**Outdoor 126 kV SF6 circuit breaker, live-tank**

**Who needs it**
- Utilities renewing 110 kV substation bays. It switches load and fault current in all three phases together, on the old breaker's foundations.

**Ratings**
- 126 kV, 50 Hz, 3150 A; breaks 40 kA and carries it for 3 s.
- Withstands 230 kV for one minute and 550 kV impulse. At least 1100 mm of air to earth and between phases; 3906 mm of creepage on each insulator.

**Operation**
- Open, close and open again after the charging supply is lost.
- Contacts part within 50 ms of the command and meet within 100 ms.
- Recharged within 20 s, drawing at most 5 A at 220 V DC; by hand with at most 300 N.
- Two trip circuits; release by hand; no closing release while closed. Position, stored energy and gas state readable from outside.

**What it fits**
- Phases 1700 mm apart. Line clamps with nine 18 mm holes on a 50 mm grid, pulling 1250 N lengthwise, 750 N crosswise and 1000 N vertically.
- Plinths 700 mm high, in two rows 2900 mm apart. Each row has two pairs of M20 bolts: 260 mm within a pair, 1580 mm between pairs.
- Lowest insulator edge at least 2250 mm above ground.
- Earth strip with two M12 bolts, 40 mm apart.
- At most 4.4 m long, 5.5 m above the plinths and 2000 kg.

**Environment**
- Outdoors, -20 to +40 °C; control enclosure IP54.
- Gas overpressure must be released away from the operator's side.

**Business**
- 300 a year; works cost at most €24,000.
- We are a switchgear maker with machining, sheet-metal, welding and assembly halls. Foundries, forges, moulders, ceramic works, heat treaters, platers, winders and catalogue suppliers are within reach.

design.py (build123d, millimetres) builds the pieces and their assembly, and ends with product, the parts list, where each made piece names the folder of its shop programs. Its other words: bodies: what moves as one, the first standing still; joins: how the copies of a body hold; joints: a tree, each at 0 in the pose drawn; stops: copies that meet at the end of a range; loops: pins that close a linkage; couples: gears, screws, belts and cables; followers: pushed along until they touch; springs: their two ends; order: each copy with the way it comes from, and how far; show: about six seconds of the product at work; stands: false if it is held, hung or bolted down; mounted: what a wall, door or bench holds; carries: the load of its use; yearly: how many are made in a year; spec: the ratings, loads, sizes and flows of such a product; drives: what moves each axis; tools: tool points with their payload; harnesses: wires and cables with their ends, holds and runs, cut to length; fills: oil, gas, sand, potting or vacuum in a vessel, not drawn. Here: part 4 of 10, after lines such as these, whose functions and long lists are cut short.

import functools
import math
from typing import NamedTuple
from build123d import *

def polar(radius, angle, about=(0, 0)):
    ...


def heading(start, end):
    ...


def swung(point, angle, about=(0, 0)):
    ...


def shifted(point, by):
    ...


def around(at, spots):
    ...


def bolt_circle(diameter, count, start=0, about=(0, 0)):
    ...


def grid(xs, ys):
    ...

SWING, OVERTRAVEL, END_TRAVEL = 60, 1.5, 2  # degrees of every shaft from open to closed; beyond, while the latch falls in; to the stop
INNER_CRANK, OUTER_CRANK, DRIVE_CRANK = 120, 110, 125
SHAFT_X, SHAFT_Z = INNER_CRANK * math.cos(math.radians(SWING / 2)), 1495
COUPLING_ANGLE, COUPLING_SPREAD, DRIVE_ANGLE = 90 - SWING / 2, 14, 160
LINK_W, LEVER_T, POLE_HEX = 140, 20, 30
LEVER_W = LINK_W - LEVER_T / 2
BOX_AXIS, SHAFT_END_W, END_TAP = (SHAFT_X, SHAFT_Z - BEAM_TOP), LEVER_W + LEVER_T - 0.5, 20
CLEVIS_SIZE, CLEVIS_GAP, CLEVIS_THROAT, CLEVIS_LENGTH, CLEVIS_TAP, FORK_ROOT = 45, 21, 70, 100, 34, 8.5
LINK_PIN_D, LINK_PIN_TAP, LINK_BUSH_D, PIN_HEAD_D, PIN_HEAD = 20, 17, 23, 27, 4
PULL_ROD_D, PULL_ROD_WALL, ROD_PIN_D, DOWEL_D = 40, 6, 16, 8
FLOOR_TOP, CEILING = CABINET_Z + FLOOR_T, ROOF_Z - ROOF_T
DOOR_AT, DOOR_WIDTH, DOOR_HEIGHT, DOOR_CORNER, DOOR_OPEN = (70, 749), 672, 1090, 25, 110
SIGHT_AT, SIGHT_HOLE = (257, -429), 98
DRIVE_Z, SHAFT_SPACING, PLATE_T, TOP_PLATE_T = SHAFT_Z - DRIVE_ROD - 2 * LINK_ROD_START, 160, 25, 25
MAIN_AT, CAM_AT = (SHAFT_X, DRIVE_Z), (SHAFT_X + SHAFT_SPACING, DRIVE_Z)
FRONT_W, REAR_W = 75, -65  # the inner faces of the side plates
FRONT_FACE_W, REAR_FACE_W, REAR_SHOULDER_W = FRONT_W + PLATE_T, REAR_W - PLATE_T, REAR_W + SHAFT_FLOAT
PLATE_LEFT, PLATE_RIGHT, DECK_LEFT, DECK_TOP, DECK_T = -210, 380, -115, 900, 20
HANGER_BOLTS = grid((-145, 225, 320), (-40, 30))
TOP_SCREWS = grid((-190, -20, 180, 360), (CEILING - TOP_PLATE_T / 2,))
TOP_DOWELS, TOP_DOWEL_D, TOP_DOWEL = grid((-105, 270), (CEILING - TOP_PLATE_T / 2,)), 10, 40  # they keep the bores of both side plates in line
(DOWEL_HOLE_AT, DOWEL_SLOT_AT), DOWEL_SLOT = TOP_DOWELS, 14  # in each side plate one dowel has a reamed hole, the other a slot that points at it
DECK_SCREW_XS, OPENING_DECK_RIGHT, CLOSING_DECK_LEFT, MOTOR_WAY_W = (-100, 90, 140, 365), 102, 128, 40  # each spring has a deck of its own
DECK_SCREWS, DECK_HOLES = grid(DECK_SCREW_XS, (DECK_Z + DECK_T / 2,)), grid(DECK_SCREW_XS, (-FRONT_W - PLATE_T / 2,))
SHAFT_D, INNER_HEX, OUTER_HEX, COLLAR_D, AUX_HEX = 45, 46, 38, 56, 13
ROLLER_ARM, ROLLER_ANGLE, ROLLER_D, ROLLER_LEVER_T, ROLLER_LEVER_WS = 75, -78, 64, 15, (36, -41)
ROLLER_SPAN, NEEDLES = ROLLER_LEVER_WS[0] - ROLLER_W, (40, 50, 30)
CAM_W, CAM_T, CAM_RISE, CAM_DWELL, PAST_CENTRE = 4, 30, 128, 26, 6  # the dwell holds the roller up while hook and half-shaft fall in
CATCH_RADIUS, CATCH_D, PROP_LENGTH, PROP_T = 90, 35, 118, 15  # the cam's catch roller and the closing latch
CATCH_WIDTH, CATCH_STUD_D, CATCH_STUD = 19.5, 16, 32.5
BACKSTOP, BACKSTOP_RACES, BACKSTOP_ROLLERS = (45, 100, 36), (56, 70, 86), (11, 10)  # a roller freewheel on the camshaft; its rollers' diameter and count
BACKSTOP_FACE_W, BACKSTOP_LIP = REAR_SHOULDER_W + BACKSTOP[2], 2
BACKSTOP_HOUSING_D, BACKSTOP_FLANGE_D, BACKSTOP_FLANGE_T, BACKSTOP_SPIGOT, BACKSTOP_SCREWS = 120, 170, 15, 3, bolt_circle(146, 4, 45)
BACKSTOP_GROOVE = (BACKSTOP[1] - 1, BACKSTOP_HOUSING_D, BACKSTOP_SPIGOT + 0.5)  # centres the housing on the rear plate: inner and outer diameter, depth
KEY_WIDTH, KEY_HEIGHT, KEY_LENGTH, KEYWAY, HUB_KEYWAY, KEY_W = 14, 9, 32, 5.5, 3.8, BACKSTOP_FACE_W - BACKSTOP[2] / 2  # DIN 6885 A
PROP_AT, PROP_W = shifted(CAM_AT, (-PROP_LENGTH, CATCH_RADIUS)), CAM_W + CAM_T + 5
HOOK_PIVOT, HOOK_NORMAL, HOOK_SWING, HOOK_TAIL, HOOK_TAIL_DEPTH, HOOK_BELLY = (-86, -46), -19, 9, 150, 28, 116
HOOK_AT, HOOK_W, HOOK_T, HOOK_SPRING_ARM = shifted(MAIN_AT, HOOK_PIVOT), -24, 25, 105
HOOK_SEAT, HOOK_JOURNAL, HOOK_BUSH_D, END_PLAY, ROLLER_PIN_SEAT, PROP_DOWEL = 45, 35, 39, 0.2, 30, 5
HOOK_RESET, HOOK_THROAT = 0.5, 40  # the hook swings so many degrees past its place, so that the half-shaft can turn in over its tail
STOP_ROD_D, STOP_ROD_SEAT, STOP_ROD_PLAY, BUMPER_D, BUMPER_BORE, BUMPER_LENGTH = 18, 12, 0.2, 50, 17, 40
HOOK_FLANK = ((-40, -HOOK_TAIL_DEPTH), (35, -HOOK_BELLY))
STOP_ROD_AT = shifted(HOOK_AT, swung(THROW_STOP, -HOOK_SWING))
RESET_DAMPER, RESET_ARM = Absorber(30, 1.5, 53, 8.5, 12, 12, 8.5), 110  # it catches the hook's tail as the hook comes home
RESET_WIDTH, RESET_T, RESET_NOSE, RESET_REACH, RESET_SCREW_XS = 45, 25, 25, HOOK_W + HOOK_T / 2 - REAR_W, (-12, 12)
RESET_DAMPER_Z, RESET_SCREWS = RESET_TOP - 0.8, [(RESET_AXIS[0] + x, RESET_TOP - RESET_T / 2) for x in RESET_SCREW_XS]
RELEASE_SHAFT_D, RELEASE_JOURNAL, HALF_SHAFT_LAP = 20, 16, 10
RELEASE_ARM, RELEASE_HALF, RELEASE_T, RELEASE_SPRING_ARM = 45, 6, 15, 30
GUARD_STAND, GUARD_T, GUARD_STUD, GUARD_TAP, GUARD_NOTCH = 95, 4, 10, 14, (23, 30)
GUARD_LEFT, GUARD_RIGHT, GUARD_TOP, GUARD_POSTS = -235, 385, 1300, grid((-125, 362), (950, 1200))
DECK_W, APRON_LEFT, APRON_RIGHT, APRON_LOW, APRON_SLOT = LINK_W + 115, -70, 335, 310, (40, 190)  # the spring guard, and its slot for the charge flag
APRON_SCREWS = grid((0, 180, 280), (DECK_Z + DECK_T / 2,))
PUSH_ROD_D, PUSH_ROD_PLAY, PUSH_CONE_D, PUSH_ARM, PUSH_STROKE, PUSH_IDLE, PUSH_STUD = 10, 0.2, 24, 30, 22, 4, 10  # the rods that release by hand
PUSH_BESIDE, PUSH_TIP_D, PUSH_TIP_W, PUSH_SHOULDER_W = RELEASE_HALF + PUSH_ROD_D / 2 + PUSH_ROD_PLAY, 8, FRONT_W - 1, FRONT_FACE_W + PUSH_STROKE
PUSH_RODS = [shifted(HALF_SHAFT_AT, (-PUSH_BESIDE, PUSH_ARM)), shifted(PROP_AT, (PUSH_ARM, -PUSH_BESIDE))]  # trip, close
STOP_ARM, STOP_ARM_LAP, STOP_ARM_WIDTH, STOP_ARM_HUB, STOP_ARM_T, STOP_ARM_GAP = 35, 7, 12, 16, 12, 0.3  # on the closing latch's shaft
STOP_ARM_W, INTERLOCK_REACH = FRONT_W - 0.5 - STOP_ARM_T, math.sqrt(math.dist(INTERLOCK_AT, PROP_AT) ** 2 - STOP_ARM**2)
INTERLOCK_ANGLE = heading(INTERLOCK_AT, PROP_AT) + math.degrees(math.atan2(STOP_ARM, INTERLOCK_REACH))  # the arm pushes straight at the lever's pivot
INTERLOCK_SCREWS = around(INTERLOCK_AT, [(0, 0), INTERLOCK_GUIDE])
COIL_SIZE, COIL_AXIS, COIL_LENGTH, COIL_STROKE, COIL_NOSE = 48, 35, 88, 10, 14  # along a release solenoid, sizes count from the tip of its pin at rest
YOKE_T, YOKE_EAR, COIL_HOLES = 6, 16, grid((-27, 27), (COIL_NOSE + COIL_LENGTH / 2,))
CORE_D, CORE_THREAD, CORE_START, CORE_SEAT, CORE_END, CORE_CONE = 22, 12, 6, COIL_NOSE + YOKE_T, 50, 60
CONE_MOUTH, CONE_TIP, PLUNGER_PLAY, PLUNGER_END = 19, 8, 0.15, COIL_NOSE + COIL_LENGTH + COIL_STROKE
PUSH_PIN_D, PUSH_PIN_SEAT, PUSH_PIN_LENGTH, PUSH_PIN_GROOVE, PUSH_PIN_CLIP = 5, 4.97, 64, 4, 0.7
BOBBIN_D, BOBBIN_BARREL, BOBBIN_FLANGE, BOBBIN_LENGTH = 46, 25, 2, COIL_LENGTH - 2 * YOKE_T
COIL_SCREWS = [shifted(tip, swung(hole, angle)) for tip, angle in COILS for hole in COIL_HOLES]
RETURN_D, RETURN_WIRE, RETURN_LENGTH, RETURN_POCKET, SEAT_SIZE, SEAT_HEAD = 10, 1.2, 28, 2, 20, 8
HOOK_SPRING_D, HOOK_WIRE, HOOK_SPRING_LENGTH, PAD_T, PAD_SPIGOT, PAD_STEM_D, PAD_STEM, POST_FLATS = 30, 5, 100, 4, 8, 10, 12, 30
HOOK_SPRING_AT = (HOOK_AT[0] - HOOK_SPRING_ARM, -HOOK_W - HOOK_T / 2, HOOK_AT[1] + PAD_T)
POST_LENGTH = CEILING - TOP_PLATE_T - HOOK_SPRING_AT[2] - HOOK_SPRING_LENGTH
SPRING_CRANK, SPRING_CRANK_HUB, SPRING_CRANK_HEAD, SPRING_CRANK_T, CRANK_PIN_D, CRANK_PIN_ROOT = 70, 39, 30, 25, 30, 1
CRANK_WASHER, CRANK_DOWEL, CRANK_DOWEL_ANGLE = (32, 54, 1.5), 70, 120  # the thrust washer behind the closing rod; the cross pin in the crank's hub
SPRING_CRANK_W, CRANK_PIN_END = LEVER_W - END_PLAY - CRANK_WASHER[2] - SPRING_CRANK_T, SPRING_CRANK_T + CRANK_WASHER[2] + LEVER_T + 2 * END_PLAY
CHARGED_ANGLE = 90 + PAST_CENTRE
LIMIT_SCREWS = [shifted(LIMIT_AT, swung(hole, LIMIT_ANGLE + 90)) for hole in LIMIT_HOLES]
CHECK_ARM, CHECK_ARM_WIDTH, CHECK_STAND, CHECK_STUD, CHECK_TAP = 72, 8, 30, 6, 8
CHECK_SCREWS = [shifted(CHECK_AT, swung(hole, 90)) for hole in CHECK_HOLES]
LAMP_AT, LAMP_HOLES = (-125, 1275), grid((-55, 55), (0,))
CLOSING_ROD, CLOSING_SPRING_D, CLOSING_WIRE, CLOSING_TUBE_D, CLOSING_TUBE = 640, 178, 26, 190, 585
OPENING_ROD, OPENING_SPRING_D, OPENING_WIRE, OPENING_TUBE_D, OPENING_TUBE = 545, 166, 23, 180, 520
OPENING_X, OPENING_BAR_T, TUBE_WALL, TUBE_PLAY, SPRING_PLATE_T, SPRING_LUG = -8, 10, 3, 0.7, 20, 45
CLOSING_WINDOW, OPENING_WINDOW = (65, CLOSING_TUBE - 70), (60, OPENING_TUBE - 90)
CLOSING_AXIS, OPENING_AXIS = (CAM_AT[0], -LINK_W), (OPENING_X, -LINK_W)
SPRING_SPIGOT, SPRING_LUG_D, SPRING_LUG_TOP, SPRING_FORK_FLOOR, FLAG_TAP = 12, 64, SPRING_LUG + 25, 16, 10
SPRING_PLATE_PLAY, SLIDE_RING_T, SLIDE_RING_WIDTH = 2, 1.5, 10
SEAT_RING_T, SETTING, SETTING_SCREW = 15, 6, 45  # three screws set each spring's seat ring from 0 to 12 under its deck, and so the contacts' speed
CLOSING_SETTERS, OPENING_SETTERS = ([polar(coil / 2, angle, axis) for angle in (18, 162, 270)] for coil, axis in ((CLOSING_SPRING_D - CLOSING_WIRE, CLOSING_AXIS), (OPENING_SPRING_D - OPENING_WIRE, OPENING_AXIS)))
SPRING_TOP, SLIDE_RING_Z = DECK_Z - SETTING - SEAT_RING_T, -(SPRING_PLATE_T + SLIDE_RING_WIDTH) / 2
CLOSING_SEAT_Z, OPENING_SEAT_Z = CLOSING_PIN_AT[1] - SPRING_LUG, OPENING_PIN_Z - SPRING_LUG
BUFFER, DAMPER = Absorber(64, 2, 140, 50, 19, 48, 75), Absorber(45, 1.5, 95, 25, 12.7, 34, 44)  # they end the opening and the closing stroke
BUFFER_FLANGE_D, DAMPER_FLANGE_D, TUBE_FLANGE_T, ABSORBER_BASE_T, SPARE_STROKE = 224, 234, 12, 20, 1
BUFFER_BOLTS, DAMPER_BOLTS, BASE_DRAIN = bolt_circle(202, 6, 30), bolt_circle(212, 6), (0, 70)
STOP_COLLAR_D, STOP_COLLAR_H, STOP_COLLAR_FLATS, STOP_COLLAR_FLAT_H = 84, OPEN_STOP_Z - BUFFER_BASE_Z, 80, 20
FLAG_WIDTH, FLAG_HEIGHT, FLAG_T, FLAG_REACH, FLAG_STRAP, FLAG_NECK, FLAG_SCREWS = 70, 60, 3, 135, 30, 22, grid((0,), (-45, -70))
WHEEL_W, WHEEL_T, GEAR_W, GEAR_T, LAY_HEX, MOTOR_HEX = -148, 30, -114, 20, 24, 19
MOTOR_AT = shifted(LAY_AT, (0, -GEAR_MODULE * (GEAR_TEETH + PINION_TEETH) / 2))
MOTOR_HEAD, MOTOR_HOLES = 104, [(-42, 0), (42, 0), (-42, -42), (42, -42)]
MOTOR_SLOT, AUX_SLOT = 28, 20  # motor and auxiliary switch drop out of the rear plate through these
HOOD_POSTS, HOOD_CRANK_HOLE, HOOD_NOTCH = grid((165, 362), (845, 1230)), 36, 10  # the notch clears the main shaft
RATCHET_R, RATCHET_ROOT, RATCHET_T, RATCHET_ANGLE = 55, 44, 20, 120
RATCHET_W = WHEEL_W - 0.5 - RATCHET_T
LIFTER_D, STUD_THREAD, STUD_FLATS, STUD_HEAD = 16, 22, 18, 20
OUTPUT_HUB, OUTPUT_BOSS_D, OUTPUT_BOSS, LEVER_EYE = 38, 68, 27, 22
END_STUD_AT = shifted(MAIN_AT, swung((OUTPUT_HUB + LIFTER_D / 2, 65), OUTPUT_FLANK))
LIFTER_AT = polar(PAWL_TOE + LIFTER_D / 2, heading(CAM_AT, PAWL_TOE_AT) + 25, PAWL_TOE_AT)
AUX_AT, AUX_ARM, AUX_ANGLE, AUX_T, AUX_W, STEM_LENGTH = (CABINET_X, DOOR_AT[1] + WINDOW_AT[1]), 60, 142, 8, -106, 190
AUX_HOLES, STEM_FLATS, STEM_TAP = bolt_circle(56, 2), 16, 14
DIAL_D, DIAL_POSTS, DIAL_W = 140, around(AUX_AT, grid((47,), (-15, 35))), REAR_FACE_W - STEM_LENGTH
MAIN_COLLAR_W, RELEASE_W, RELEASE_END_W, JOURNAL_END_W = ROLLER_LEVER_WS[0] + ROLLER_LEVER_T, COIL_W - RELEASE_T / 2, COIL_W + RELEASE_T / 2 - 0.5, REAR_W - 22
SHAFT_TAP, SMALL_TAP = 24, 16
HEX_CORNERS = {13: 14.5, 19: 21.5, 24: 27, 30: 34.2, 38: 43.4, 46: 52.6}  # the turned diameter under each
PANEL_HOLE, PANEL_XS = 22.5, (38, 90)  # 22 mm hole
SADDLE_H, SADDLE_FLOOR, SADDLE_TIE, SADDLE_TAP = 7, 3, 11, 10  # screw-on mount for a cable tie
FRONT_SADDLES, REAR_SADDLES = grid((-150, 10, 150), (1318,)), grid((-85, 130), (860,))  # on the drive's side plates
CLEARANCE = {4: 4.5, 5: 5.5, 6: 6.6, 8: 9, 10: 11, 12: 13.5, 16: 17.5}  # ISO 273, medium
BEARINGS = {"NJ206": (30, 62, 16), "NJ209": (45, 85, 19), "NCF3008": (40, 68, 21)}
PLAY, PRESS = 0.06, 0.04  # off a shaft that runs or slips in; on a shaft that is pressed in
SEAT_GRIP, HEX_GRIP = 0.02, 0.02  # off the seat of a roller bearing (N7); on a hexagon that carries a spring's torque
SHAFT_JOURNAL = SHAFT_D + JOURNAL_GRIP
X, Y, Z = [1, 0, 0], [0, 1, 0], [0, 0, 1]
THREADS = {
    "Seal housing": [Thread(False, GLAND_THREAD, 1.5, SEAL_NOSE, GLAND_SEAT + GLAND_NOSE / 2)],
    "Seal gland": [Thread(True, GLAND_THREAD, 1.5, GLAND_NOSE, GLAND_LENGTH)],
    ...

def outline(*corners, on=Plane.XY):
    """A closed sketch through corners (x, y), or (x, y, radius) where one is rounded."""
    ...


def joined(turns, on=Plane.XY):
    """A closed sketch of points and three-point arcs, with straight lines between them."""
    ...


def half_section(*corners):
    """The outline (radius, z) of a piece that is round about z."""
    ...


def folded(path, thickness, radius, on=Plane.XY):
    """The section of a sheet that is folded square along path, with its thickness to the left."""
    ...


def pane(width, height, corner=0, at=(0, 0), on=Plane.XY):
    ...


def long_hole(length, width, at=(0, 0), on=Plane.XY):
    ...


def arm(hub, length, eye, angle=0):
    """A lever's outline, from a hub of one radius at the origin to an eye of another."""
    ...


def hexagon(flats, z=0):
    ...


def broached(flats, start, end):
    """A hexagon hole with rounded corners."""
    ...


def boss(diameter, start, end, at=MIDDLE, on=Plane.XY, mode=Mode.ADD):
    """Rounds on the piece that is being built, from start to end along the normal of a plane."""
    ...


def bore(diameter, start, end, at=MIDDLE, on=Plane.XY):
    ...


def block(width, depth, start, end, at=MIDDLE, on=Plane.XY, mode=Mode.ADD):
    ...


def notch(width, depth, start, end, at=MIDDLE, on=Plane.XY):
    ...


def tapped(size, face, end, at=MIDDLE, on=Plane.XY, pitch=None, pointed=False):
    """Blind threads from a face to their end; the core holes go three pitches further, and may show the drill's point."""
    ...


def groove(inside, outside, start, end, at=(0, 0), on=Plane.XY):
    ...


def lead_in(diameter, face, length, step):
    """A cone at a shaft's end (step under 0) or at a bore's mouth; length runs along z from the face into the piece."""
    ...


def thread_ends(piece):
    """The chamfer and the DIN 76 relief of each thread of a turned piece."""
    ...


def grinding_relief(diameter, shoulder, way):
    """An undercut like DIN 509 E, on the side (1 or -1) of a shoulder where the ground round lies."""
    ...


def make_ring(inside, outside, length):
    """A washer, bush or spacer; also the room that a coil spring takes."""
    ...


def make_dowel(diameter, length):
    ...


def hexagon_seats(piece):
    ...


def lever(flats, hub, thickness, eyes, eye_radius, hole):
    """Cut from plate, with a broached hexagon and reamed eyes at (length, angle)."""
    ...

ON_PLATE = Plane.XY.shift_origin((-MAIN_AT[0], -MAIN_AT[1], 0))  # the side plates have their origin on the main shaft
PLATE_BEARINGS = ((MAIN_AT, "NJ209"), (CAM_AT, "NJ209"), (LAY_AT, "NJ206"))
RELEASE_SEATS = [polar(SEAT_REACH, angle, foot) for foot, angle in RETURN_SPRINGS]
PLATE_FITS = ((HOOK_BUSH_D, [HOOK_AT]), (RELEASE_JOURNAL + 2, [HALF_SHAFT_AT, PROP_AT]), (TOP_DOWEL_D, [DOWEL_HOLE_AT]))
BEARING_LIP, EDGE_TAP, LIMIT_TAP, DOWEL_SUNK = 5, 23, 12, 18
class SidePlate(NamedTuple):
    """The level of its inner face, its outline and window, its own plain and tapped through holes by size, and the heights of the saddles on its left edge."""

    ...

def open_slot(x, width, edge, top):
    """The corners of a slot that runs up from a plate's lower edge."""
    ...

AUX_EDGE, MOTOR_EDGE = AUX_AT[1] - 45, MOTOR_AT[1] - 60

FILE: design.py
FRONT_PLATE = SidePlate(
    0,
    [(PLATE_LEFT, DECK_TOP, 40), (PLATE_RIGHT, DECK_TOP), (PLATE_RIGHT, CEILING), (PLATE_LEFT, CEILING)],
    (150, 100, 25, shifted(MAIN_AT, (30, -115))),  # shows the roller and the trip latch
    {CLEARANCE[10]: TOP_SCREWS, PUSH_TIP_D + PUSH_ROD_PLAY: PUSH_RODS},
    {5: COIL_SCREWS + around(LAMP_AT, LAMP_HOLES) + FRONT_SADDLES, 6: GUARD_POSTS, 8: RELEASE_SEATS + INTERLOCK_SCREWS, 12: [END_STUD_AT]},
    (950, 1120, 1235),
)
REAR_PLATE = SidePlate(
    PLATE_T,
    [(PLATE_LEFT, 1000, 40), (10, AUX_EDGE, 30), *open_slot(AUX_AT[0], AUX_SLOT, AUX_EDGE, AUX_AT[1] + AUX_SLOT / 2), (110, AUX_EDGE, 30),
     (180, MOTOR_EDGE, 30), *open_slot(MOTOR_AT[0], MOTOR_SLOT, MOTOR_EDGE, MOTOR_AT[1]), (PLATE_RIGHT, MOTOR_EDGE, 30), (PLATE_RIGHT, CEILING), (PLATE_LEFT, CEILING)],
    (220, 170, 25, (-60, 1200)),
    {CLEARANCE[6]: around(AUX_AT, AUX_HOLES), CLEARANCE[8]: around(MOTOR_AT, MOTOR_HOLES) + DIAL_POSTS, CLEARANCE[10]: TOP_SCREWS + DECK_SCREWS + RESET_SCREWS + around(CAM_AT, BACKSTOP_SCREWS), 40: [MOTOR_AT]},
    {5: REAR_SADDLES, 6: HOOD_POSTS, 12: [LIFTER_AT]},
    (1080, 1210),
)


def side_plate(sizes):
    """Both plates have their bearings, bushes, stop rod and dowels in line."""
    face, way = sizes.inner, -1 if sizes.inner else 1
    with BuildPart() as plate:
        extrude(outline(*sizes.corners, on=ON_PLATE), PLATE_T)
        extrude(pane(*sizes.window, ON_PLATE), PLATE_T, mode=Mode.SUBTRACT)
        for at, number in PLATE_BEARINGS:
            _, outside, width = BEARINGS[number]
            bore(outside - SEAT_GRIP, face, face + way * width, [at], ON_PLATE)
            bore(outside - 2 * BEARING_LIP, 0, PLATE_T, [at], ON_PLATE)
        bore(STOP_ROD_D, face, face + way * STOP_ROD_SEAT, [STOP_ROD_AT], ON_PLATE)
        extrude(long_hole(DOWEL_SLOT, TOP_DOWEL_D, DOWEL_SLOT_AT, ON_PLATE), PLATE_T, mode=Mode.SUBTRACT)
        for diameter, spots in (*PLATE_FITS, *sizes.holes.items(), *sizes.threads.items()):
            bore(diameter, 0, PLATE_T, spots, ON_PLATE)
        tapped(5, PLATE_LEFT - SHAFT_X, PLATE_LEFT - SHAFT_X + SADDLE_TAP, [(z - DRIVE_Z, PLATE_T / 2) for z in sizes.saddles], Plane.YZ)
    return plate.part


def make_front_plate():
    """Milled and bored; it carries the coils, two switches and the lamp."""
    edge = DRIVE_Z - DECK_TOP
    with BuildPart() as plate:
        add(side_plate(FRONT_PLATE))
        tapped(4, PLATE_T, PLATE_T - LIMIT_TAP, LIMIT_SCREWS, ON_PLATE)
        tapped(3, PLATE_T, PLATE_T - CHECK_TAP, CHECK_SCREWS, ON_PLATE)
        tapped(10, edge, edge - EDGE_TAP, [(x - SHAFT_X, PLATE_T / 2) for x in DECK_SCREW_XS], Plane.XZ)
    return plate.part


def make_rear_plate():
    """Milled and bored; it reaches down to carry the motor and the auxiliary switch."""
    inside, outside, depth = BACKSTOP_GROOVE
    with BuildPart() as plate:
        add(side_plate(REAR_PLATE))
        groove(inside, outside, PLATE_T - depth, PLATE_T, CAM_AT, ON_PLATE)
    return plate.part

def make_top_plate():
    edge, dowels = ([(x, TOP_PLATE_T / 2) for x, _ in spots] for spots in (TOP_SCREWS, TOP_DOWELS))
    with BuildPart() as plate:
        extrude(outline((PLATE_LEFT, -FRONT_W), (PLATE_RIGHT, -FRONT_W), (PLATE_RIGHT, -REAR_W), (PLATE_LEFT, -REAR_W)), TOP_PLATE_T)
        bore(16, 0, TOP_PLATE_T, HANGER_BOLTS)
        tapped(10, FRONT_W, FRONT_W - EDGE_TAP, edge, Plane.XZ)
        tapped(10, REAR_W, REAR_W + EDGE_TAP, edge, Plane.XZ)
        bore(TOP_DOWEL_D, FRONT_W - DOWEL_SUNK, FRONT_W, dowels, Plane.XZ)
        bore(TOP_DOWEL_D, REAR_W, REAR_W + DOWEL_SUNK, dowels, Plane.XZ)
        bore(12, 0, TOP_PLATE_T, [HOOK_SPRING_AT[:2]])
    return plate.part


def deck_holes(left, right):
    """A deck's share of the screws into the front plate, and the x of those through the rear plate and the spring guard."""
    return [at for at in DECK_HOLES if left < at[0] < right], *([x for x, _ in spots if left < x < right] for spots in (DECK_SCREWS, APRON_SCREWS))


def spring_deck(corners, openings, setters):
    """Cut from plate and drilled. Four screws free it, and it comes out at the front door with its tube and its spring, which a jack screw in the absorber's thread holds."""
    front, rear, guard = deck_holes(corners[0][0], corners[1][0])
    with BuildPart() as deck:
        extrude(outline(*corners), DECK_T)
        for opening in openings:
            extrude(pane(*opening), DECK_T, mode=Mode.SUBTRACT)
        bore(CLEARANCE[10], 0, DECK_T, front)
        bore(12, 0, DECK_T, setters)
        tapped(10, REAR_W, REAR_W + EDGE_TAP, grid(rear, (DECK_T / 2,)), Plane.XZ)
        tapped(6, DECK_W, DECK_W - GUARD_TAP, grid(guard, (DECK_T / 2,)), Plane.XZ)
    return deck.part


def make_opening_deck():
    corners = [(DECK_LEFT, -DECK_W, 80), (OPENING_DECK_RIGHT, -DECK_W, 20), (OPENING_DECK_RIGHT, -REAR_W), (DECK_LEFT, -REAR_W)]
    return spring_deck(corners, [(76, 70, 8, OPENING_AXIS), (100, 70, 20, (0, -5))], OPENING_SETTERS)


def make_closing_deck():
    back, left, right = -REAR_W, MOTOR_AT[0] - MOTOR_HEAD / 2 - 4, MOTOR_AT[0] + MOTOR_HEAD / 2 + 4
    motor_way = [(right, back), (right, -MOTOR_WAY_W, 6), (left, -MOTOR_WAY_W, 6), (left, back)]
    corners = [(CLOSING_DECK_LEFT, -DECK_W, 20), (PLATE_RIGHT, -DECK_W, 90), (PLATE_RIGHT, back), *motor_way, (CLOSING_DECK_LEFT, back)]
    return spring_deck(corners, [(140, 30, 10, CLOSING_AXIS)], CLOSING_SETTERS)


def tube_window(width, length):
    return pane(width, length, 25, (0, -50 - length / 2), Plane.XZ)


def guide_tube(diameter, length, window):
    """Sawn precision tube, EN 10305-1, that hangs from z = 0, with a long window to the front."""
    with BuildPart() as tube:
        boss(diameter, -length, 0)
        bore(diameter - 2 * TUBE_WALL, -length, 0)
        extrude(tube_window(*window), diameter, mode=Mode.SUBTRACT)
    return tube.part


def make_closing_tube():
    """The charge flag runs in its window."""
    return guide_tube(CLOSING_TUBE_D, CLOSING_TUBE, CLOSING_WINDOW)


def make_opening_tube():
    return guide_tube(OPENING_TUBE_D, OPENING_TUBE, OPENING_WINDOW)


def tube_flange(tube, diameter, bolts):
    with BuildPart() as flange:
        add(make_ring(tube + 0.2, diameter, TUBE_FLANGE_T))
        bore(10, 0, TUBE_FLANGE_T, bolts)
    return flange.part


def make_buffer_flange():
    return tube_flange(OPENING_TUBE_D, BUFFER_FLANGE_D, BUFFER_BOLTS)


def make_damper_flange():
    return tube_flange(CLOSING_TUBE_D, DAMPER_FLANGE_D, DAMPER_BOLTS)


def absorber_base(piece, diameter, bolts):
    with BuildPart() as base:
        add(make_ring(THREADS[piece][0].d, diameter, ABSORBER_BASE_T))
        thread_ends(piece)
        bore(CLEARANCE[10], 0, ABSORBER_BASE_T, [*bolts, BASE_DRAIN])
    return base.part


def make_buffer_base():
    return absorber_base("Buffer base", BUFFER_FLANGE_D, BUFFER_BOLTS)


def make_damper_base():
    return absorber_base("Damper base", DAMPER_FLANGE_D, DAMPER_BOLTS)


def make_stop_collar():
    """Locks the buffer, and ends the opening stroke 1 mm before the buffer's own end."""
    with BuildPart() as collar:
        add(make_ring(BUFFER.thread, STOP_COLLAR_D, STOP_COLLAR_H))
        thread_ends("Stop collar")
        notch(10, STOP_COLLAR_D, 0, STOP_COLLAR_FLAT_H, bolt_circle(STOP_COLLAR_FLATS + 10, 2))
    return collar.part


def absorber_body(size):
    with BuildPart() as body:
        boss(size.thread - 2 * size.pitch, -size.length, 0)
        boss(size.thread, *size.threaded)
        bore(size.rod + 0.2, -size.stroke - 2 * size.rod - 2, 0)
    return body.part


def absorber_rod(size):
    with BuildPart() as rod:
        boss(size.rod, -2 * size.rod, size.reach)
        boss(size.button, size.stroke + 3, size.reach)
        chamfer(rod.edges().group_by(Axis.Z)[-1], 5)
    return rod.part


def make_buffer_body():
    return absorber_body(BUFFER)


def make_buffer_rod():
    return absorber_rod(BUFFER)


def make_damper_body():
    """It takes what the closing spring has left over; the backstop then holds the cam where it comes to rest, 10 to 20 degrees past dead centre."""
    return absorber_body(DAMPER)


def make_damper_rod():
    return absorber_rod(DAMPER)


# ======== Spring drive: springs and their rods


def make_closing_spring():
    """25.2 kN charged and 8.8 kN spent: 2380 J. With the puffers drawing gas, the contacts meet at 2.5 m/s, 70 ms after the command."""
    return make_ring(CLOSING_SPRING_D - 2 * CLOSING_WIRE, CLOSING_SPRING_D, SPRING_TOP - CLOSING_SEAT_Z)


def make_opening_spring():
    """19 kN closed and 5.3 kN open: 1500 J for the puffers and for 66 kg at the contacts. They part 40 ms after the command, and open at 4.2 m/s."""
    return make_ring(OPENING_SPRING_D - 2 * OPENING_WIRE, OPENING_SPRING_D, SPRING_TOP - OPENING_SEAT_Z)


def seat_ring(tube, spring_bore):
    """Lies between a spring and its three setting screws."""
    return make_ring(spring_bore, tube - 2 * TUBE_WALL - SPRING_PLATE_PLAY, SEAT_RING_T)


def make_closing_seat_ring():
    return seat_ring(CLOSING_TUBE_D, CLOSING_SPRING_D - 2 * CLOSING_WIRE)


def make_opening_seat_ring():
    return seat_ring(OPENING_TUBE_D, OPENING_SPRING_D - 2 * OPENING_WIRE)


def slide_ring(tube):
    """Bore, diameter and width of the ring on a spring plate; its play allows for the spread of the tube's bore."""
    outside = tube - 2 * TUBE_WALL - TUBE_PLAY
    return outside - 2 * SLIDE_RING_T, outside, SLIDE_RING_WIDTH


def spring_plate(tube, spring_bore):
    """Turned, with a milled lug; the spring stands on z = 0, and a ring in the rim slides in the guide tube."""
    with BuildPart() as plate:
        boss(tube - 2 * TUBE_WALL - SPRING_PLATE_PLAY, -SPRING_PLATE_T, 0)
        chamfer(plate.edges().filter_by(GeomType.CIRCLE), 1)
        groove(*slide_ring(tube)[:2], SLIDE_RING_Z - 0.1, SLIDE_RING_Z + SLIDE_RING_WIDTH + 0.1)
        boss(spring_bore - 3, 0, SPRING_SPIGOT)
        boss(SPRING_LUG_D, 0, SPRING_LUG_TOP)
        notch(2 * SPRING_LUG_D, 20, SPRING_SPIGOT, SPRING_LUG_TOP, grid((0,), (-CLEVIS_SIZE / 2 - 10, CLEVIS_SIZE / 2 + 10)))
        bore(LINK_PIN_D, -CLEVIS_SIZE, CLEVIS_SIZE, [(0, SPRING_LUG)], Plane.XZ)
    return plate.part


def make_opening_plate():
    return spring_plate(OPENING_TUBE_D, OPENING_SPRING_D - 2 * OPENING_WIRE)


def make_closing_plate():
    with BuildPart() as plate:
        add(spring_plate(CLOSING_TUBE_D, CLOSING_SPRING_D - 2 * CLOSING_WIRE))
        notch(2 * SPRING_LUG_D, CLEVIS_GAP, SPRING_FORK_FLOOR, SPRING_LUG_TOP)
        tapped(6, -SPRING_PLATE_T, FLAG_TAP - SPRING_PLATE_T, FLAG_SCREWS)
    return plate.part


def eye_bar(centres, width, thickness, eyes):
    """Cut from plate; eyes: the diameter and the reamed bore of each end."""
    ends = grid((0, centres), (0,))
    with BuildPart() as bar:
        block(centres, width, 0, thickness, [(centres / 2, 0)])
        for at, (diameter, _) in zip(ends, eyes):
            boss(diameter, 0, thickness, [at])
        fillet([e for e in bar.edges().filter_by(Axis.Z) if abs(e.center().Y) > 1], 30)
        for at, (_, hole) in zip(ends, eyes):
            bore(hole, 0, thickness, [at])
    return bar.part


def make_closing_rod():
    return eye_bar(CLOSING_ROD, 26, LEVER_T, [(56, CRANK_PIN_D + 4), (46, LINK_BUSH_D)])


def make_opening_bar():
    return eye_bar(OPENING_ROD, 18, OPENING_BAR_T, [(40, LINK_PIN_D)] * 2)


def make_charge_flag():
    """Folded sheet; it drops behind the door's sight glass when the closing spring is spent."""
    x = DOOR_AT[0] + SIGHT_AT[0] - CAM_AT[0]
    z = round(DOOR_AT[1] + SIGHT_AT[1] - (CLOSING_SEAT_Z - SPRING_PLATE_T - 2 * SPRING_CRANK))
    left, right, low, high = x - FLAG_WIDTH / 2, x + FLAG_WIDTH / 2, z - FLAG_HEIGHT / 2, z + FLAG_HEIGHT / 2
    with BuildPart() as flag:
        extrude(folded([(-30, 0), (-FLAG_REACH, 0), (-FLAG_REACH, low)], FLAG_T, FLAG_T, Plane.YZ), FLAG_STRAP / 2, both=True)
        extrude(outline((0, low), (right, low, 8), (right, high, 8), (left, high, 8), (left, low + FLAG_NECK, 3), (0, low + FLAG_NECK), on=Plane.XZ.offset(FLAG_REACH)), -FLAG_T)
        bore(CLEARANCE[6], -FLAG_T, 0, FLAG_SCREWS)
    return flag.part


# ======== Spring drive: shafts, cam and levers


def make_main_shaft():
    """Turned, with milled hexagons; hardened, journals ground. The interlock lever drops onto the flat of its collar."""
    with BuildPart() as shaft:
        boss(SHAFT_JOURNAL, AUX_W + AUX_T, LEVER_W - OUTPUT_BOSS)
        chamfer(shaft.edges().group_by(Axis.Z)[0], 0.5)
        lead_in(SHAFT_JOURNAL, LEVER_W - OUTPUT_BOSS, -1, (HEX_CORNERS[OUTER_HEX] - SHAFT_JOURNAL) / 2)
        boss(COLLAR_D, MAIN_COLLAR_W, FRONT_W)
        grinding_relief(SHAFT_JOURNAL, ROLLER_LEVER_WS[1], -1)
        grinding_relief(SHAFT_JOURNAL, FRONT_W, 1)
        hexagon_seats("Main shaft")
        notch(COLLAR_D, COLLAR_D, MAIN_COLLAR_W, FRONT_W, [(0, (INNER_HEX - PLAY + COLLAR_D) / 2)])
        tapped(12, SHAFT_END_W, SHAFT_END_W - SHAFT_TAP, pointed=True)
        tapped(6, AUX_W, AUX_W + SMALL_TAP, pointed=True)
    return shaft.part


def make_main_spacer():
    return make_ring(SHAFT_D + 0.2, COLLAR_D - 1, ROLLER_LEVER_WS[1] - REAR_SHOULDER_W)


def make_roller_lever():
    return lever(INNER_HEX, 40, ROLLER_LEVER_T, [(ROLLER_ARM, ROLLER_ANGLE)], 27, ROLLER_PIN_SEAT)


def make_roller_pin():
    with BuildPart() as pin:
        boss(ROLLER_PIN_SEAT + PRESS, -ROLLER_LEVER_T, ROLLER_SPAN + ROLLER_LEVER_T)
        chamfer(pin.edges().filter_by(GeomType.CIRCLE), 1)
        boss(NEEDLES[0] - PLAY, 0, ROLLER_SPAN)
        grinding_relief(ROLLER_PIN_SEAT + PRESS, 0, -1)
        grinding_relief(ROLLER_PIN_SEAT + PRESS, ROLLER_SPAN, 1)
    return pin.part


def make_cam_roller():
    """Hardened and ground, on two needle bearings; the cam drives its front half and the trip latch holds its rear half."""
    seat, length = NEEDLES[1], ROLLER_SPAN - 2 * END_PLAY
    with BuildPart() as roller:
        boss(ROLLER_D, 0, length)
        bore(seat - SEAT_GRIP, 0, length)
        chamfer(roller.edges().filter_by(GeomType.CIRCLE), 0.8)
    return roller.part


def make_output_lever():
    """Milled; its long hub carries the opening spring's torque."""
    with BuildPart() as body:
        add(lever(OUTER_HEX, OUTPUT_HUB, LEVER_T, [(DRIVE_CRANK, DRIVE_ANGLE)], LEVER_EYE, LINK_BUSH_D))
        boss(OUTPUT_BOSS_D, -OUTPUT_BOSS, 0)
        broached(OUTER_HEX, -OUTPUT_BOSS, 0)
    return body.part


def crank_dowel_hole(back):
    """Square to two flats of the hexagon, in the middle of the spring crank's hub."""
    bore(DOWEL_D, -2 * SPRING_CRANK_HUB, 2 * SPRING_CRANK_HUB, [(0, back + SPRING_CRANK_T / 2)], Plane.XZ.rotated((0, 0, CRANK_DOWEL_ANGLE)))


def key_outline(on=Plane.XY):
    with BuildSketch(on) as key:
        SlotOverall(KEY_LENGTH, KEY_WIDTH)
    return key.sketch


KEY_SEAT = Plane((0, SHAFT_D / 2 - KEYWAY, KEY_W), x_dir=Z, z_dir=Y)


def make_backstop_key():
    with BuildPart() as key:
        extrude(key_outline(), KEY_HEIGHT)
    return key.part


def make_backstop_inner():
    """The freewheel's keyed inner ring with its rollers; their ramps and springs are left off"""
    (inside, _, width), (hub, star, race), (roller, count) = BACKSTOP, BACKSTOP_RACES, BACKSTOP_ROLLERS
    with BuildPart() as ring:
        boss(hub, 0, width)
        boss(star, 2, width - 2)
        boss(roller, 2, width - 2, bolt_circle(race - roller, count))
        bore(inside, 0, width)
        notch(KEY_WIDTH, inside / 2, 0, width, [(0, inside / 4 + HUB_KEYWAY)])
    return ring.part


def make_backstop_outer():
    return make_ring(BACKSTOP_RACES[2] + 0.1, *BACKSTOP[1:])


def make_backstop_housing():
    """Turned; it holds the freewheel on the rear plate, whose face is z = 0. The spent spring pulls the cam back against it with up to 300 N m."""
    seat, floor = BACKSTOP[1] - PRESS, BACKSTOP_FACE_W - REAR_W
    with BuildPart() as housing:
        boss(BACKSTOP_HOUSING_D - PLAY, -BACKSTOP_SPIGOT, 0)
        boss(BACKSTOP_FLANGE_D, 0, BACKSTOP_FLANGE_T)
        boss(BACKSTOP_HOUSING_D, 0, floor + BACKSTOP_LIP)
        chamfer(housing.edges().group_by(Axis.Z)[-1], 1.5)
        bore(seat, -BACKSTOP_SPIGOT, floor)
        bore(BACKSTOP[1] - 2 * BEARING_LIP, floor, floor + BACKSTOP_LIP)
        lead_in(seat, -BACKSTOP_SPIGOT, 1, 0.5)
        bore(10, 0, BACKSTOP_FLANGE_T, BACKSTOP_SCREWS)
    return housing.part


def make_camshaft():
    """Turned, with milled hexagons; hardened, journals ground. The charging wheel runs loose on its rear end."""
    with BuildPart() as shaft:
        boss(SHAFT_JOURNAL, REAR_FACE_W, SPRING_CRANK_W)
        boss(SHAFT_D - PLAY, RATCHET_W + RATCHET_T, REAR_FACE_W)
        for diameter, face, length in ((SHAFT_D - PLAY, RATCHET_W + RATCHET_T, 1), (SHAFT_JOURNAL, SPRING_CRANK_W, -1)):
            lead_in(diameter, face, length, (HEX_CORNERS[OUTER_HEX] - diameter) / 2)
        boss(COLLAR_D, CAM_W + CAM_T, FRONT_W)
        grinding_relief(SHAFT_JOURNAL, CAM_W, -1)
        grinding_relief(SHAFT_JOURNAL, FRONT_W, 1)
        grinding_relief(SHAFT_D - PLAY, REAR_FACE_W, -1)
        hexagon_seats("Camshaft")
        tapped(12, RATCHET_W, RATCHET_W + SHAFT_TAP, pointed=True)
        crank_dowel_hole(SPRING_CRANK_W)
        extrude(key_outline(KEY_SEAT), KEY_HEIGHT, mode=Mode.SUBTRACT)
    return shaft.part


def make_cam_spacer():
    return make_ring(SHAFT_D + 0.2, COLLAR_D - 1, CAM_W - BACKSTOP_FACE_W)


def cam_lift(turn):
    """The main shaft's angle from closed once the cam has turned so far from the charged position; the rise is harmonic."""
    risen = (1 - math.cos(math.pi * min(max(turn / CAM_RISE, 0), 1))) / 2
    return (SWING + 2 * OVERTRAVEL) * risen - SWING - OVERTRAVEL


def cam_point(turn):
    """Where the roller touches the cam."""

    def roller(angle):
        return swung(polar(ROLLER_ARM, ROLLER_ANGLE - cam_lift(angle), (-SHAFT_SPACING, 0)), -angle)

    return polar(ROLLER_D / 2, heading(roller(turn - 0.01), roller(turn + 0.01)) - 90, roller(turn))


def make_cam():
    """Milled, broached and case-hardened. It falls away behind its nose, so the breaker can trip at once."""
    start, nose = cam_point(0), cam_point(CAM_RISE + CAM_DWELL)
    heel = polar(math.hypot(*start), heading((0, 0), nose) - 4)
    with BuildPart() as cam:
        with BuildSketch() as shape:
            with BuildLine():
                Spline(*[cam_point(CAM_RISE * k / 23) for k in range(24)])
                ThreePointArc(cam_point(CAM_RISE), cam_point(CAM_RISE + CAM_DWELL / 2), nose)
                Line(nose, heel)
                ThreePointArc(heel, swung(heel, -90), start)
            make_face()
            fillet(shape.vertices().sort_by_distance(heel)[0], 12)
            fillet(shape.vertices().sort_by_distance(nose)[0], 4)
        extrude(amount=CAM_T)
        broached(INNER_HEX, 0, CAM_T)
        bore(CATCH_STUD_D, 0, CAM_T, [(0, CATCH_RADIUS)])
    return cam.part


def make_catch_roller():
    """Stud-type track roller, 35 x 18, M16 x 1.5."""
    with BuildPart() as roller:
        boss(CATCH_STUD_D, -CATCH_STUD, 0)
        boss(27, 0, CATCH_WIDTH)
        boss(CATCH_D, 0.8, CATCH_WIDTH - 0.7)
        extrude(hexagon(8, CATCH_WIDTH), -6, mode=Mode.SUBTRACT)
    return roller.part


def spring_crank_web():
    return arm(SPRING_CRANK_HUB, SPRING_CRANK, SPRING_CRANK_HEAD, CHARGED_ANGLE)


def make_spring_crank():
    """Milled in one piece with its pin, which is hardened and ground; a bolt and washer keep the closing rod on."""
    pin = [polar(SPRING_CRANK, CHARGED_ANGLE)]
    with BuildPart() as crank:
        extrude(spring_crank_web(), SPRING_CRANK_T)
        boss(CRANK_PIN_D - PLAY, 0, CRANK_PIN_END, pin)
        fillet(crank.edges(Select.NEW), CRANK_PIN_ROOT)
        chamfer(crank.edges().group_by(Axis.Z)[-1], 1)
        broached(OUTER_HEX, 0, SPRING_CRANK_T)
        tapped(10, CRANK_PIN_END, CRANK_PIN_END - END_TAP, pin, pointed=True)
        crank_dowel_hole(0)
    return crank.part


# ======== Spring drive: latches and releases


def make_trip_latch():
    """A milled and hardened hook, with its origin on its pivot.

    The roller's push passes 7 mm beside the pivot, so the hook falls away once the half-shaft frees its tail.
    While the breaker is open the roller lies on the horn and keeps the hook down.
    """
    main = (-HOOK_PIVOT[0], -HOOK_PIVOT[1])
    roller, centre = polar(ROLLER_ARM, ROLLER_ANGLE, main), swung(main, HOOK_SWING)

    def by_roller(ahead, above, *radius):
        return (*shifted(roller, swung((ahead, above), HOOK_NORMAL)), *radius)

    tip, end = by_roller(ROLLER_D / 2, 4), ROLLER_ANGLE + SWING + HOOK_SWING
    reach, start = math.dist(centre, tip), heading(centre, tip)
    back = polar(reach + 30, start + 6, centre)
    heel = (-math.sqrt(HOOK_TAIL**2 - HOOK_TAIL_DEPTH**2), -HOOK_TAIL_DEPTH)
    with BuildPart() as hook:
        throat = [tip, by_roller(ROLLER_D / 2, -HOOK_THROAT, 16), by_roller(-45, -HOOK_THROAT, 30)]
        hub = [(34, 38, 30), (-28, 38, 25), (-52, 0, 20)]
        extrude(outline(*throat, *hub, (-HOOK_TAIL, 0), heel, (*HOOK_FLANK[0], 30), (*HOOK_FLANK[1], 40), (150, -HOOK_BELLY, 40), back), HOOK_T)
        horn = [[tip, polar(reach, (start + end) / 2, centre), polar(reach, end, centre)], [polar(reach + 12, end, centre), polar(reach + 20, (start + end) / 2, centre), back]]
        extrude(joined(horn), HOOK_T)
        fillet(hook.edges().filter_by(Axis.Z).sort_by_distance(back)[0], 15)
        bore(HOOK_SEAT, 0, HOOK_T)
        bore(PAD_STEM_D, 0, PAD_STEM + 2, [(-HOOK_SPRING_ARM, HOOK_T / 2)], Plane.XZ)
    return hook.part


def make_trip_latch_shaft():
    with BuildPart() as shaft:
        boss(HOOK_JOURNAL - PLAY, JOURNAL_END_W, FRONT_W + REAR_W - JOURNAL_END_W)
        chamfer(shaft.edges().filter_by(GeomType.CIRCLE), 1)
        boss(HOOK_SEAT - 1, REAR_W + END_PLAY, HOOK_W)
        boss(HOOK_SEAT + PRESS, HOOK_W, HOOK_W + HOOK_T)
        boss(HOOK_SEAT + 4, HOOK_W + HOOK_T, FRONT_W - END_PLAY)
        grinding_relief(HOOK_JOURNAL - PLAY, REAR_W + END_PLAY, -1)
        grinding_relief(HOOK_JOURNAL - PLAY, FRONT_W - END_PLAY, 1)
        grinding_relief(HOOK_SEAT + PRESS, HOOK_W + HOOK_T, -1)
    return shaft.part


def make_latch_spring():
    """It stands on the hook's tail with 0.8 kN, and 1.4 kN when that is thrown up: the hook follows the roller in, and is home 2 ms after it has passed."""
    return make_ring(HOOK_SPRING_D - 2 * HOOK_WIRE, HOOK_SPRING_D, HOOK_SPRING_LENGTH)


def latch_spring_spigot(seat):
    diameter = HOOK_SPRING_D - 2 * HOOK_WIRE - 1
    boss(diameter, seat, seat + PAD_SPIGOT)
    lead_in(diameter, seat + PAD_SPIGOT, -4, -2)


def make_latch_spring_pad():
    """Turned; its stem is set into the hook's tail with retaining compound, and the spring keeps it down."""
    with BuildPart() as pad:
        boss(PAD_STEM_D - 0.1, -PAD_STEM, 0)
        chamfer(pad.edges().group_by(Axis.Z)[0], 0.5)
        boss(HOOK_SPRING_D, 0, PAD_T)
        latch_spring_spigot(PAD_T)
    return pad.part


def make_latch_spring_post():
    """Turned from hexagon bar, and screwed up into the top plate."""
    with BuildPart() as post:
        boss(12, -STUD_THREAD, 0)
        extrude(hexagon(POST_FLATS), POST_LENGTH)
        latch_spring_spigot(POST_LENGTH)
        thread_ends("Latch spring post")
    return post.part


def make_bumper():
    """An elastomer spring, ISO 10069, that the hook strikes from the side; on steel the hook would bounce out again."""
    return make_ring(BUMPER_BORE, BUMPER_D, BUMPER_LENGTH)


def reset_stop_outline():
    half = RESET_WIDTH / 2
    return outline((-half, -RESET_NOSE, 5), (half, -RESET_NOSE, 5), (half, RESET_REACH), (-half, RESET_REACH))


def make_reset_stop():
    """Stands out from the rear plate under the hook's tail. Its oil damper takes the hook's 15 J, and its face ends the swing 3 degrees before the throat would meet the roller."""
    with BuildPart() as stop:
        extrude(reset_stop_outline(), RESET_T)
        bore(RESET_DAMPER.thread, 0, RESET_T)
        tapped(10, -RESET_REACH, EDGE_TAP - RESET_REACH, grid(RESET_SCREW_XS, (RESET_T / 2,)), Plane.XZ)
    return stop.part


def make_reset_damper_body():
    return absorber_body(RESET_DAMPER)


def make_reset_damper_rod():
    with BuildPart() as rod:
        boss(RESET_DAMPER.rod, -2 * RESET_DAMPER.rod, RESET_DAMPER.reach)
        chamfer(rod.edges().group_by(Axis.Z)[-1], 1)
    return rod.part


def make_stop_rod():
    return make_dowel(STOP_ROD_D - STOP_ROD_PLAY, FRONT_W - REAR_W + 2 * STOP_ROD_SEAT - END_PLAY)


def release_shaft():
    with BuildPart() as shaft:
        boss(RELEASE_JOURNAL - PLAY, JOURNAL_END_W, RELEASE_W)
        chamfer(shaft.edges().group_by(Axis.Z)[0], 1)
        boss(RELEASE_SHAFT_D - PLAY, REAR_W + END_PLAY, FRONT_W - END_PLAY)
        grinding_relief(RELEASE_JOURNAL - PLAY, REAR_W + END_PLAY, -1)
        grinding_relief(RELEASE_JOURNAL - PLAY, FRONT_W - END_PLAY, 1)
        hexagon_seats("Half shaft")
        tapped(6, RELEASE_END_W, RELEASE_END_W - SMALL_TAP, pointed=True)
    return shaft.part


def make_half_shaft():
    """Milled to its middle where the trip latch's tail passes; hardened."""
    with BuildPart() as shaft:
        add(release_shaft())
        notch(20, 30, HOOK_W - 2, HOOK_W + HOOK_T + 2, [(10, 0)], Plane.XY.rotated((0, 0, HALF_SHAFT_LAP)))
    return shaft.part


def make_closing_latch_shaft():
    with BuildPart() as shaft:
        add(release_shaft())
        bore(PROP_DOWEL, -20, 20, [(0, PROP_W + PROP_T / 2)], Plane.XZ)
        bore(PROP_DOWEL, -20, 20, [(0, STOP_ARM_W + STOP_ARM_T / 2)], Plane.YZ)
    return shaft.part


def make_closing_latch():
    """A hardened prop; its end is round about its pivot, so the catch roller can't push it aside."""
    reach = PROP_LENGTH - CATCH_D / 2
    with BuildPart() as prop:
        extrude(joined([[polar(reach, a) for a in (-2, 0, 4)], [polar(16, a) for a in (85, 180, 282)], [(60, polar(reach, -2)[1])]]), PROP_T)
        fillet(prop.edges().filter_by(Axis.Z).sort_by_distance((60, 0, 0))[0], 60)
        bore(RELEASE_SHAFT_D, 0, PROP_T)
        bore(PROP_DOWEL, -20, 20, [(0, PROP_T / 2)], Plane.XZ)
    return prop.part


def make_latch_stop_arm():
    """Pinned on the closing latch's shaft; while the interlock lever stands before its face, nothing can lift the latch."""
    tip = STOP_ARM + STOP_ARM_LAP / 2
    with BuildPart() as body:
        boss(2 * STOP_ARM_HUB, 0, STOP_ARM_T)
        extrude(outline((0, 0), (0, -STOP_ARM_WIDTH), (tip - 2, -STOP_ARM_WIDTH, 3), (tip, 0), on=Plane.XY.rotated((0, 0, INTERLOCK_ANGLE + 90))), STOP_ARM_T)
        bore(RELEASE_SHAFT_D, 0, STOP_ARM_T)
        bore(PROP_DOWEL, -20, 20, [(0, STOP_ARM_T / 2)], Plane.YZ)
    return body.part


def release_lever(spring_side, upright, width):
    """Milled; the coils push on its ends, and the return spring sits in a pocket below (1) or above (-1)."""
    hub = 13
    with BuildPart() as body:
        with BuildSketch() as shape:
            RectangleRounded(2 * RELEASE_ARM + 14, 2 * RELEASE_HALF, 2)
            Circle(hub)
            add(pane(width, upright, 2, (RELEASE_HALF - width / 2, upright / 2)))
            fillet([corner for corner in shape.vertices() if math.hypot(corner.X, corner.Y) < hub + 1], 4.5)
        extrude(amount=RELEASE_T)
        extrude(hexagon(AUX_HEX), RELEASE_T, mode=Mode.SUBTRACT)
        bore(RETURN_D + 0.5, spring_side * (RELEASE_HALF - RETURN_POCKET), spring_side * RELEASE_HALF, [(RELEASE_SPRING_ARM, RELEASE_T / 2)], Plane.XZ)
    return body.part


def make_release_lever():
    """Its third arm presses the latch switch while the closing latch is home; only then does the motor run."""
    return release_lever(-1, CHECK_ARM + 5, CHECK_ARM_WIDTH)


def make_trip_lever():
    """Both its ends have a coil, so the push rod works on a third arm."""
    return release_lever(1, PUSH_ARM + 7, 2 * RELEASE_HALF)


def make_return_spring():
    return make_ring(RETURN_D - 2 * RETURN_WIRE, RETURN_D, RETURN_LENGTH)


def spring_seat(axis):
    """Square bar with a screw hole, and a pocket on its -x side for a return spring."""
    with BuildPart() as seat:
        block(SEAT_SIZE, SEAT_SIZE, 0, axis + SEAT_HEAD)
        bore(9, 0, axis + SEAT_HEAD)
        bore(RETURN_D + 0.5, -SEAT_SIZE / 2, RETURN_POCKET - SEAT_SIZE / 2, [(0, axis)], Plane.YZ)
    return seat.part


PAWL_AXIS = WHEEL_W - RATCHET_W - RATCHET_T / 2


def make_release_spring_seat():
    return spring_seat(COIL_AXIS)


def make_pawl_spring_seat():
    return spring_seat(PAWL_AXIS)


# ======== Spring drive: release solenoids


def make_coil_yoke():
    """A folded U that lies on z = 0 and pushes toward -y; its legs are drilled in line after folding."""
    near, far, top, axis = COIL_NOSE, COIL_NOSE + COIL_LENGTH, COIL_AXIS + COIL_SIZE / 2, [(0, COIL_AXIS)]
    ear, middle = COIL_HOLES[1]
    with BuildPart() as yoke:
        extrude(folded([(near, top), (near, 0), (far, 0), (far, top)], YOKE_T, YOKE_T, Plane.YZ), COIL_SIZE / 2, both=True)
        extrude(pane(2 * ear + YOKE_EAR, YOKE_EAR, 5, (0, middle)), YOKE_T)
        bore(CLEARANCE[5], 0, YOKE_T, COIL_HOLES)
        bore(CORE_THREAD + 0.1, -near, -near - YOKE_T, axis, Plane.XZ)
        bore(CORE_D + 0.5, -far, YOKE_T - far, axis, Plane.XZ)
    return yoke.part

def pole_face(radius, gap=0):
    """A point of the cone between core and plunger."""
    return radius, CORE_END + gap - (CONE_MOUTH / 2 - radius) / math.tan(math.radians(CORE_CONE / 2))


def make_coil_core():
    """The fixed pole, with a hollow cone; it guides the push pin and centres the bobbin."""
    rim, stud, hole = (CORE_D - PLAY) / 2, CORE_THREAD / 2, (PUSH_PIN_D + 0.2) / 2
    with BuildPart() as core:
        revolve(half_section((hole, CORE_START), (stud, CORE_START), (stud, CORE_SEAT), (rim, CORE_SEAT), (rim, CORE_END), pole_face(CONE_MOUTH / 2), pole_face(hole)), Axis.Z)
        thread_ends("Coil core")
    return core.part


def make_coil_bobbin():
    with BuildPart() as bobbin:
        add(make_ring(CORE_D, BOBBIN_D, BOBBIN_LENGTH))
        groove(BOBBIN_BARREL, BOBBIN_D, BOBBIN_FLANGE, BOBBIN_LENGTH - BOBBIN_FLANGE)
    return bobbin.part


def make_release_coil():
    """2800 turns of 0.475 wire, 30 ohms behind the 82 of its resistor: 2 A at 220 V.

    Across the whole gap it pulls with 110 N, with 95 at 85% of the volts and with 75 at 70%; closing takes 86 N and tripping 59.
    """
    return make_ring(BOBBIN_BARREL, BOBBIN_D - 1, BOBBIN_LENGTH - 2 * BOBBIN_FLANGE)


def make_coil_plunger():
    """Slides in the bobbin until its cone seats in the core."""
    rim, hole, tip = (CORE_D - PLUNGER_PLAY) / 2, PUSH_PIN_SEAT / 2, pole_face(CONE_TIP / 2, COIL_STROKE)
    with BuildPart() as plunger:
        revolve(half_section((hole, tip[1]), tip, pole_face(rim, COIL_STROKE), (rim, PLUNGER_END, 2), (0, PLUNGER_END), (0, PUSH_PIN_LENGTH), (hole, PUSH_PIN_LENGTH)), Axis.Z)
    return plunger.part


def make_push_pin():
    """Not magnetic; pressed into the plunger. At rest its DIN 6799 clip bears on the core's end."""
    with BuildPart() as pin:
        revolve(half_section((0, 0), (PUSH_PIN_D / 2, 0, 1.5), (PUSH_PIN_D / 2, PUSH_PIN_LENGTH, 0.5), (0, PUSH_PIN_LENGTH)), Axis.Z)
        groove(PUSH_PIN_GROOVE, PUSH_PIN_D + 1, CORE_START - PUSH_PIN_CLIP, CORE_START + 0.1)
    return pin.part


# ======== Spring drive: guards and release by hand


def make_front_guard():
    """A routed clear pane before the levers and the spring crank; it carries both hand releases, and is notched to pass the front setting screws."""
    (width, height), low = GUARD_NOTCH, DECK_TOP + 4
    notches = [(x + side * width / 2, low + rise, 6) for x, _ in (OPENING_AXIS, CLOSING_AXIS) for side, rise in ((-1, 0), (-1, height), (1, height), (1, 0))]
    with BuildPart() as guard:
        extrude(outline((GUARD_LEFT, low, 12), *notches, (GUARD_RIGHT, low, 12), (GUARD_RIGHT, GUARD_TOP, 12), (GUARD_LEFT, GUARD_TOP, 12), on=ON_PLATE), GUARD_T)
        bore(CLEARANCE[6], 0, GUARD_T, GUARD_POSTS, ON_PLATE)
        bore(PANEL_HOLE, 0, GUARD_T, PUSH_RODS, ON_PLATE)
    return guard.part
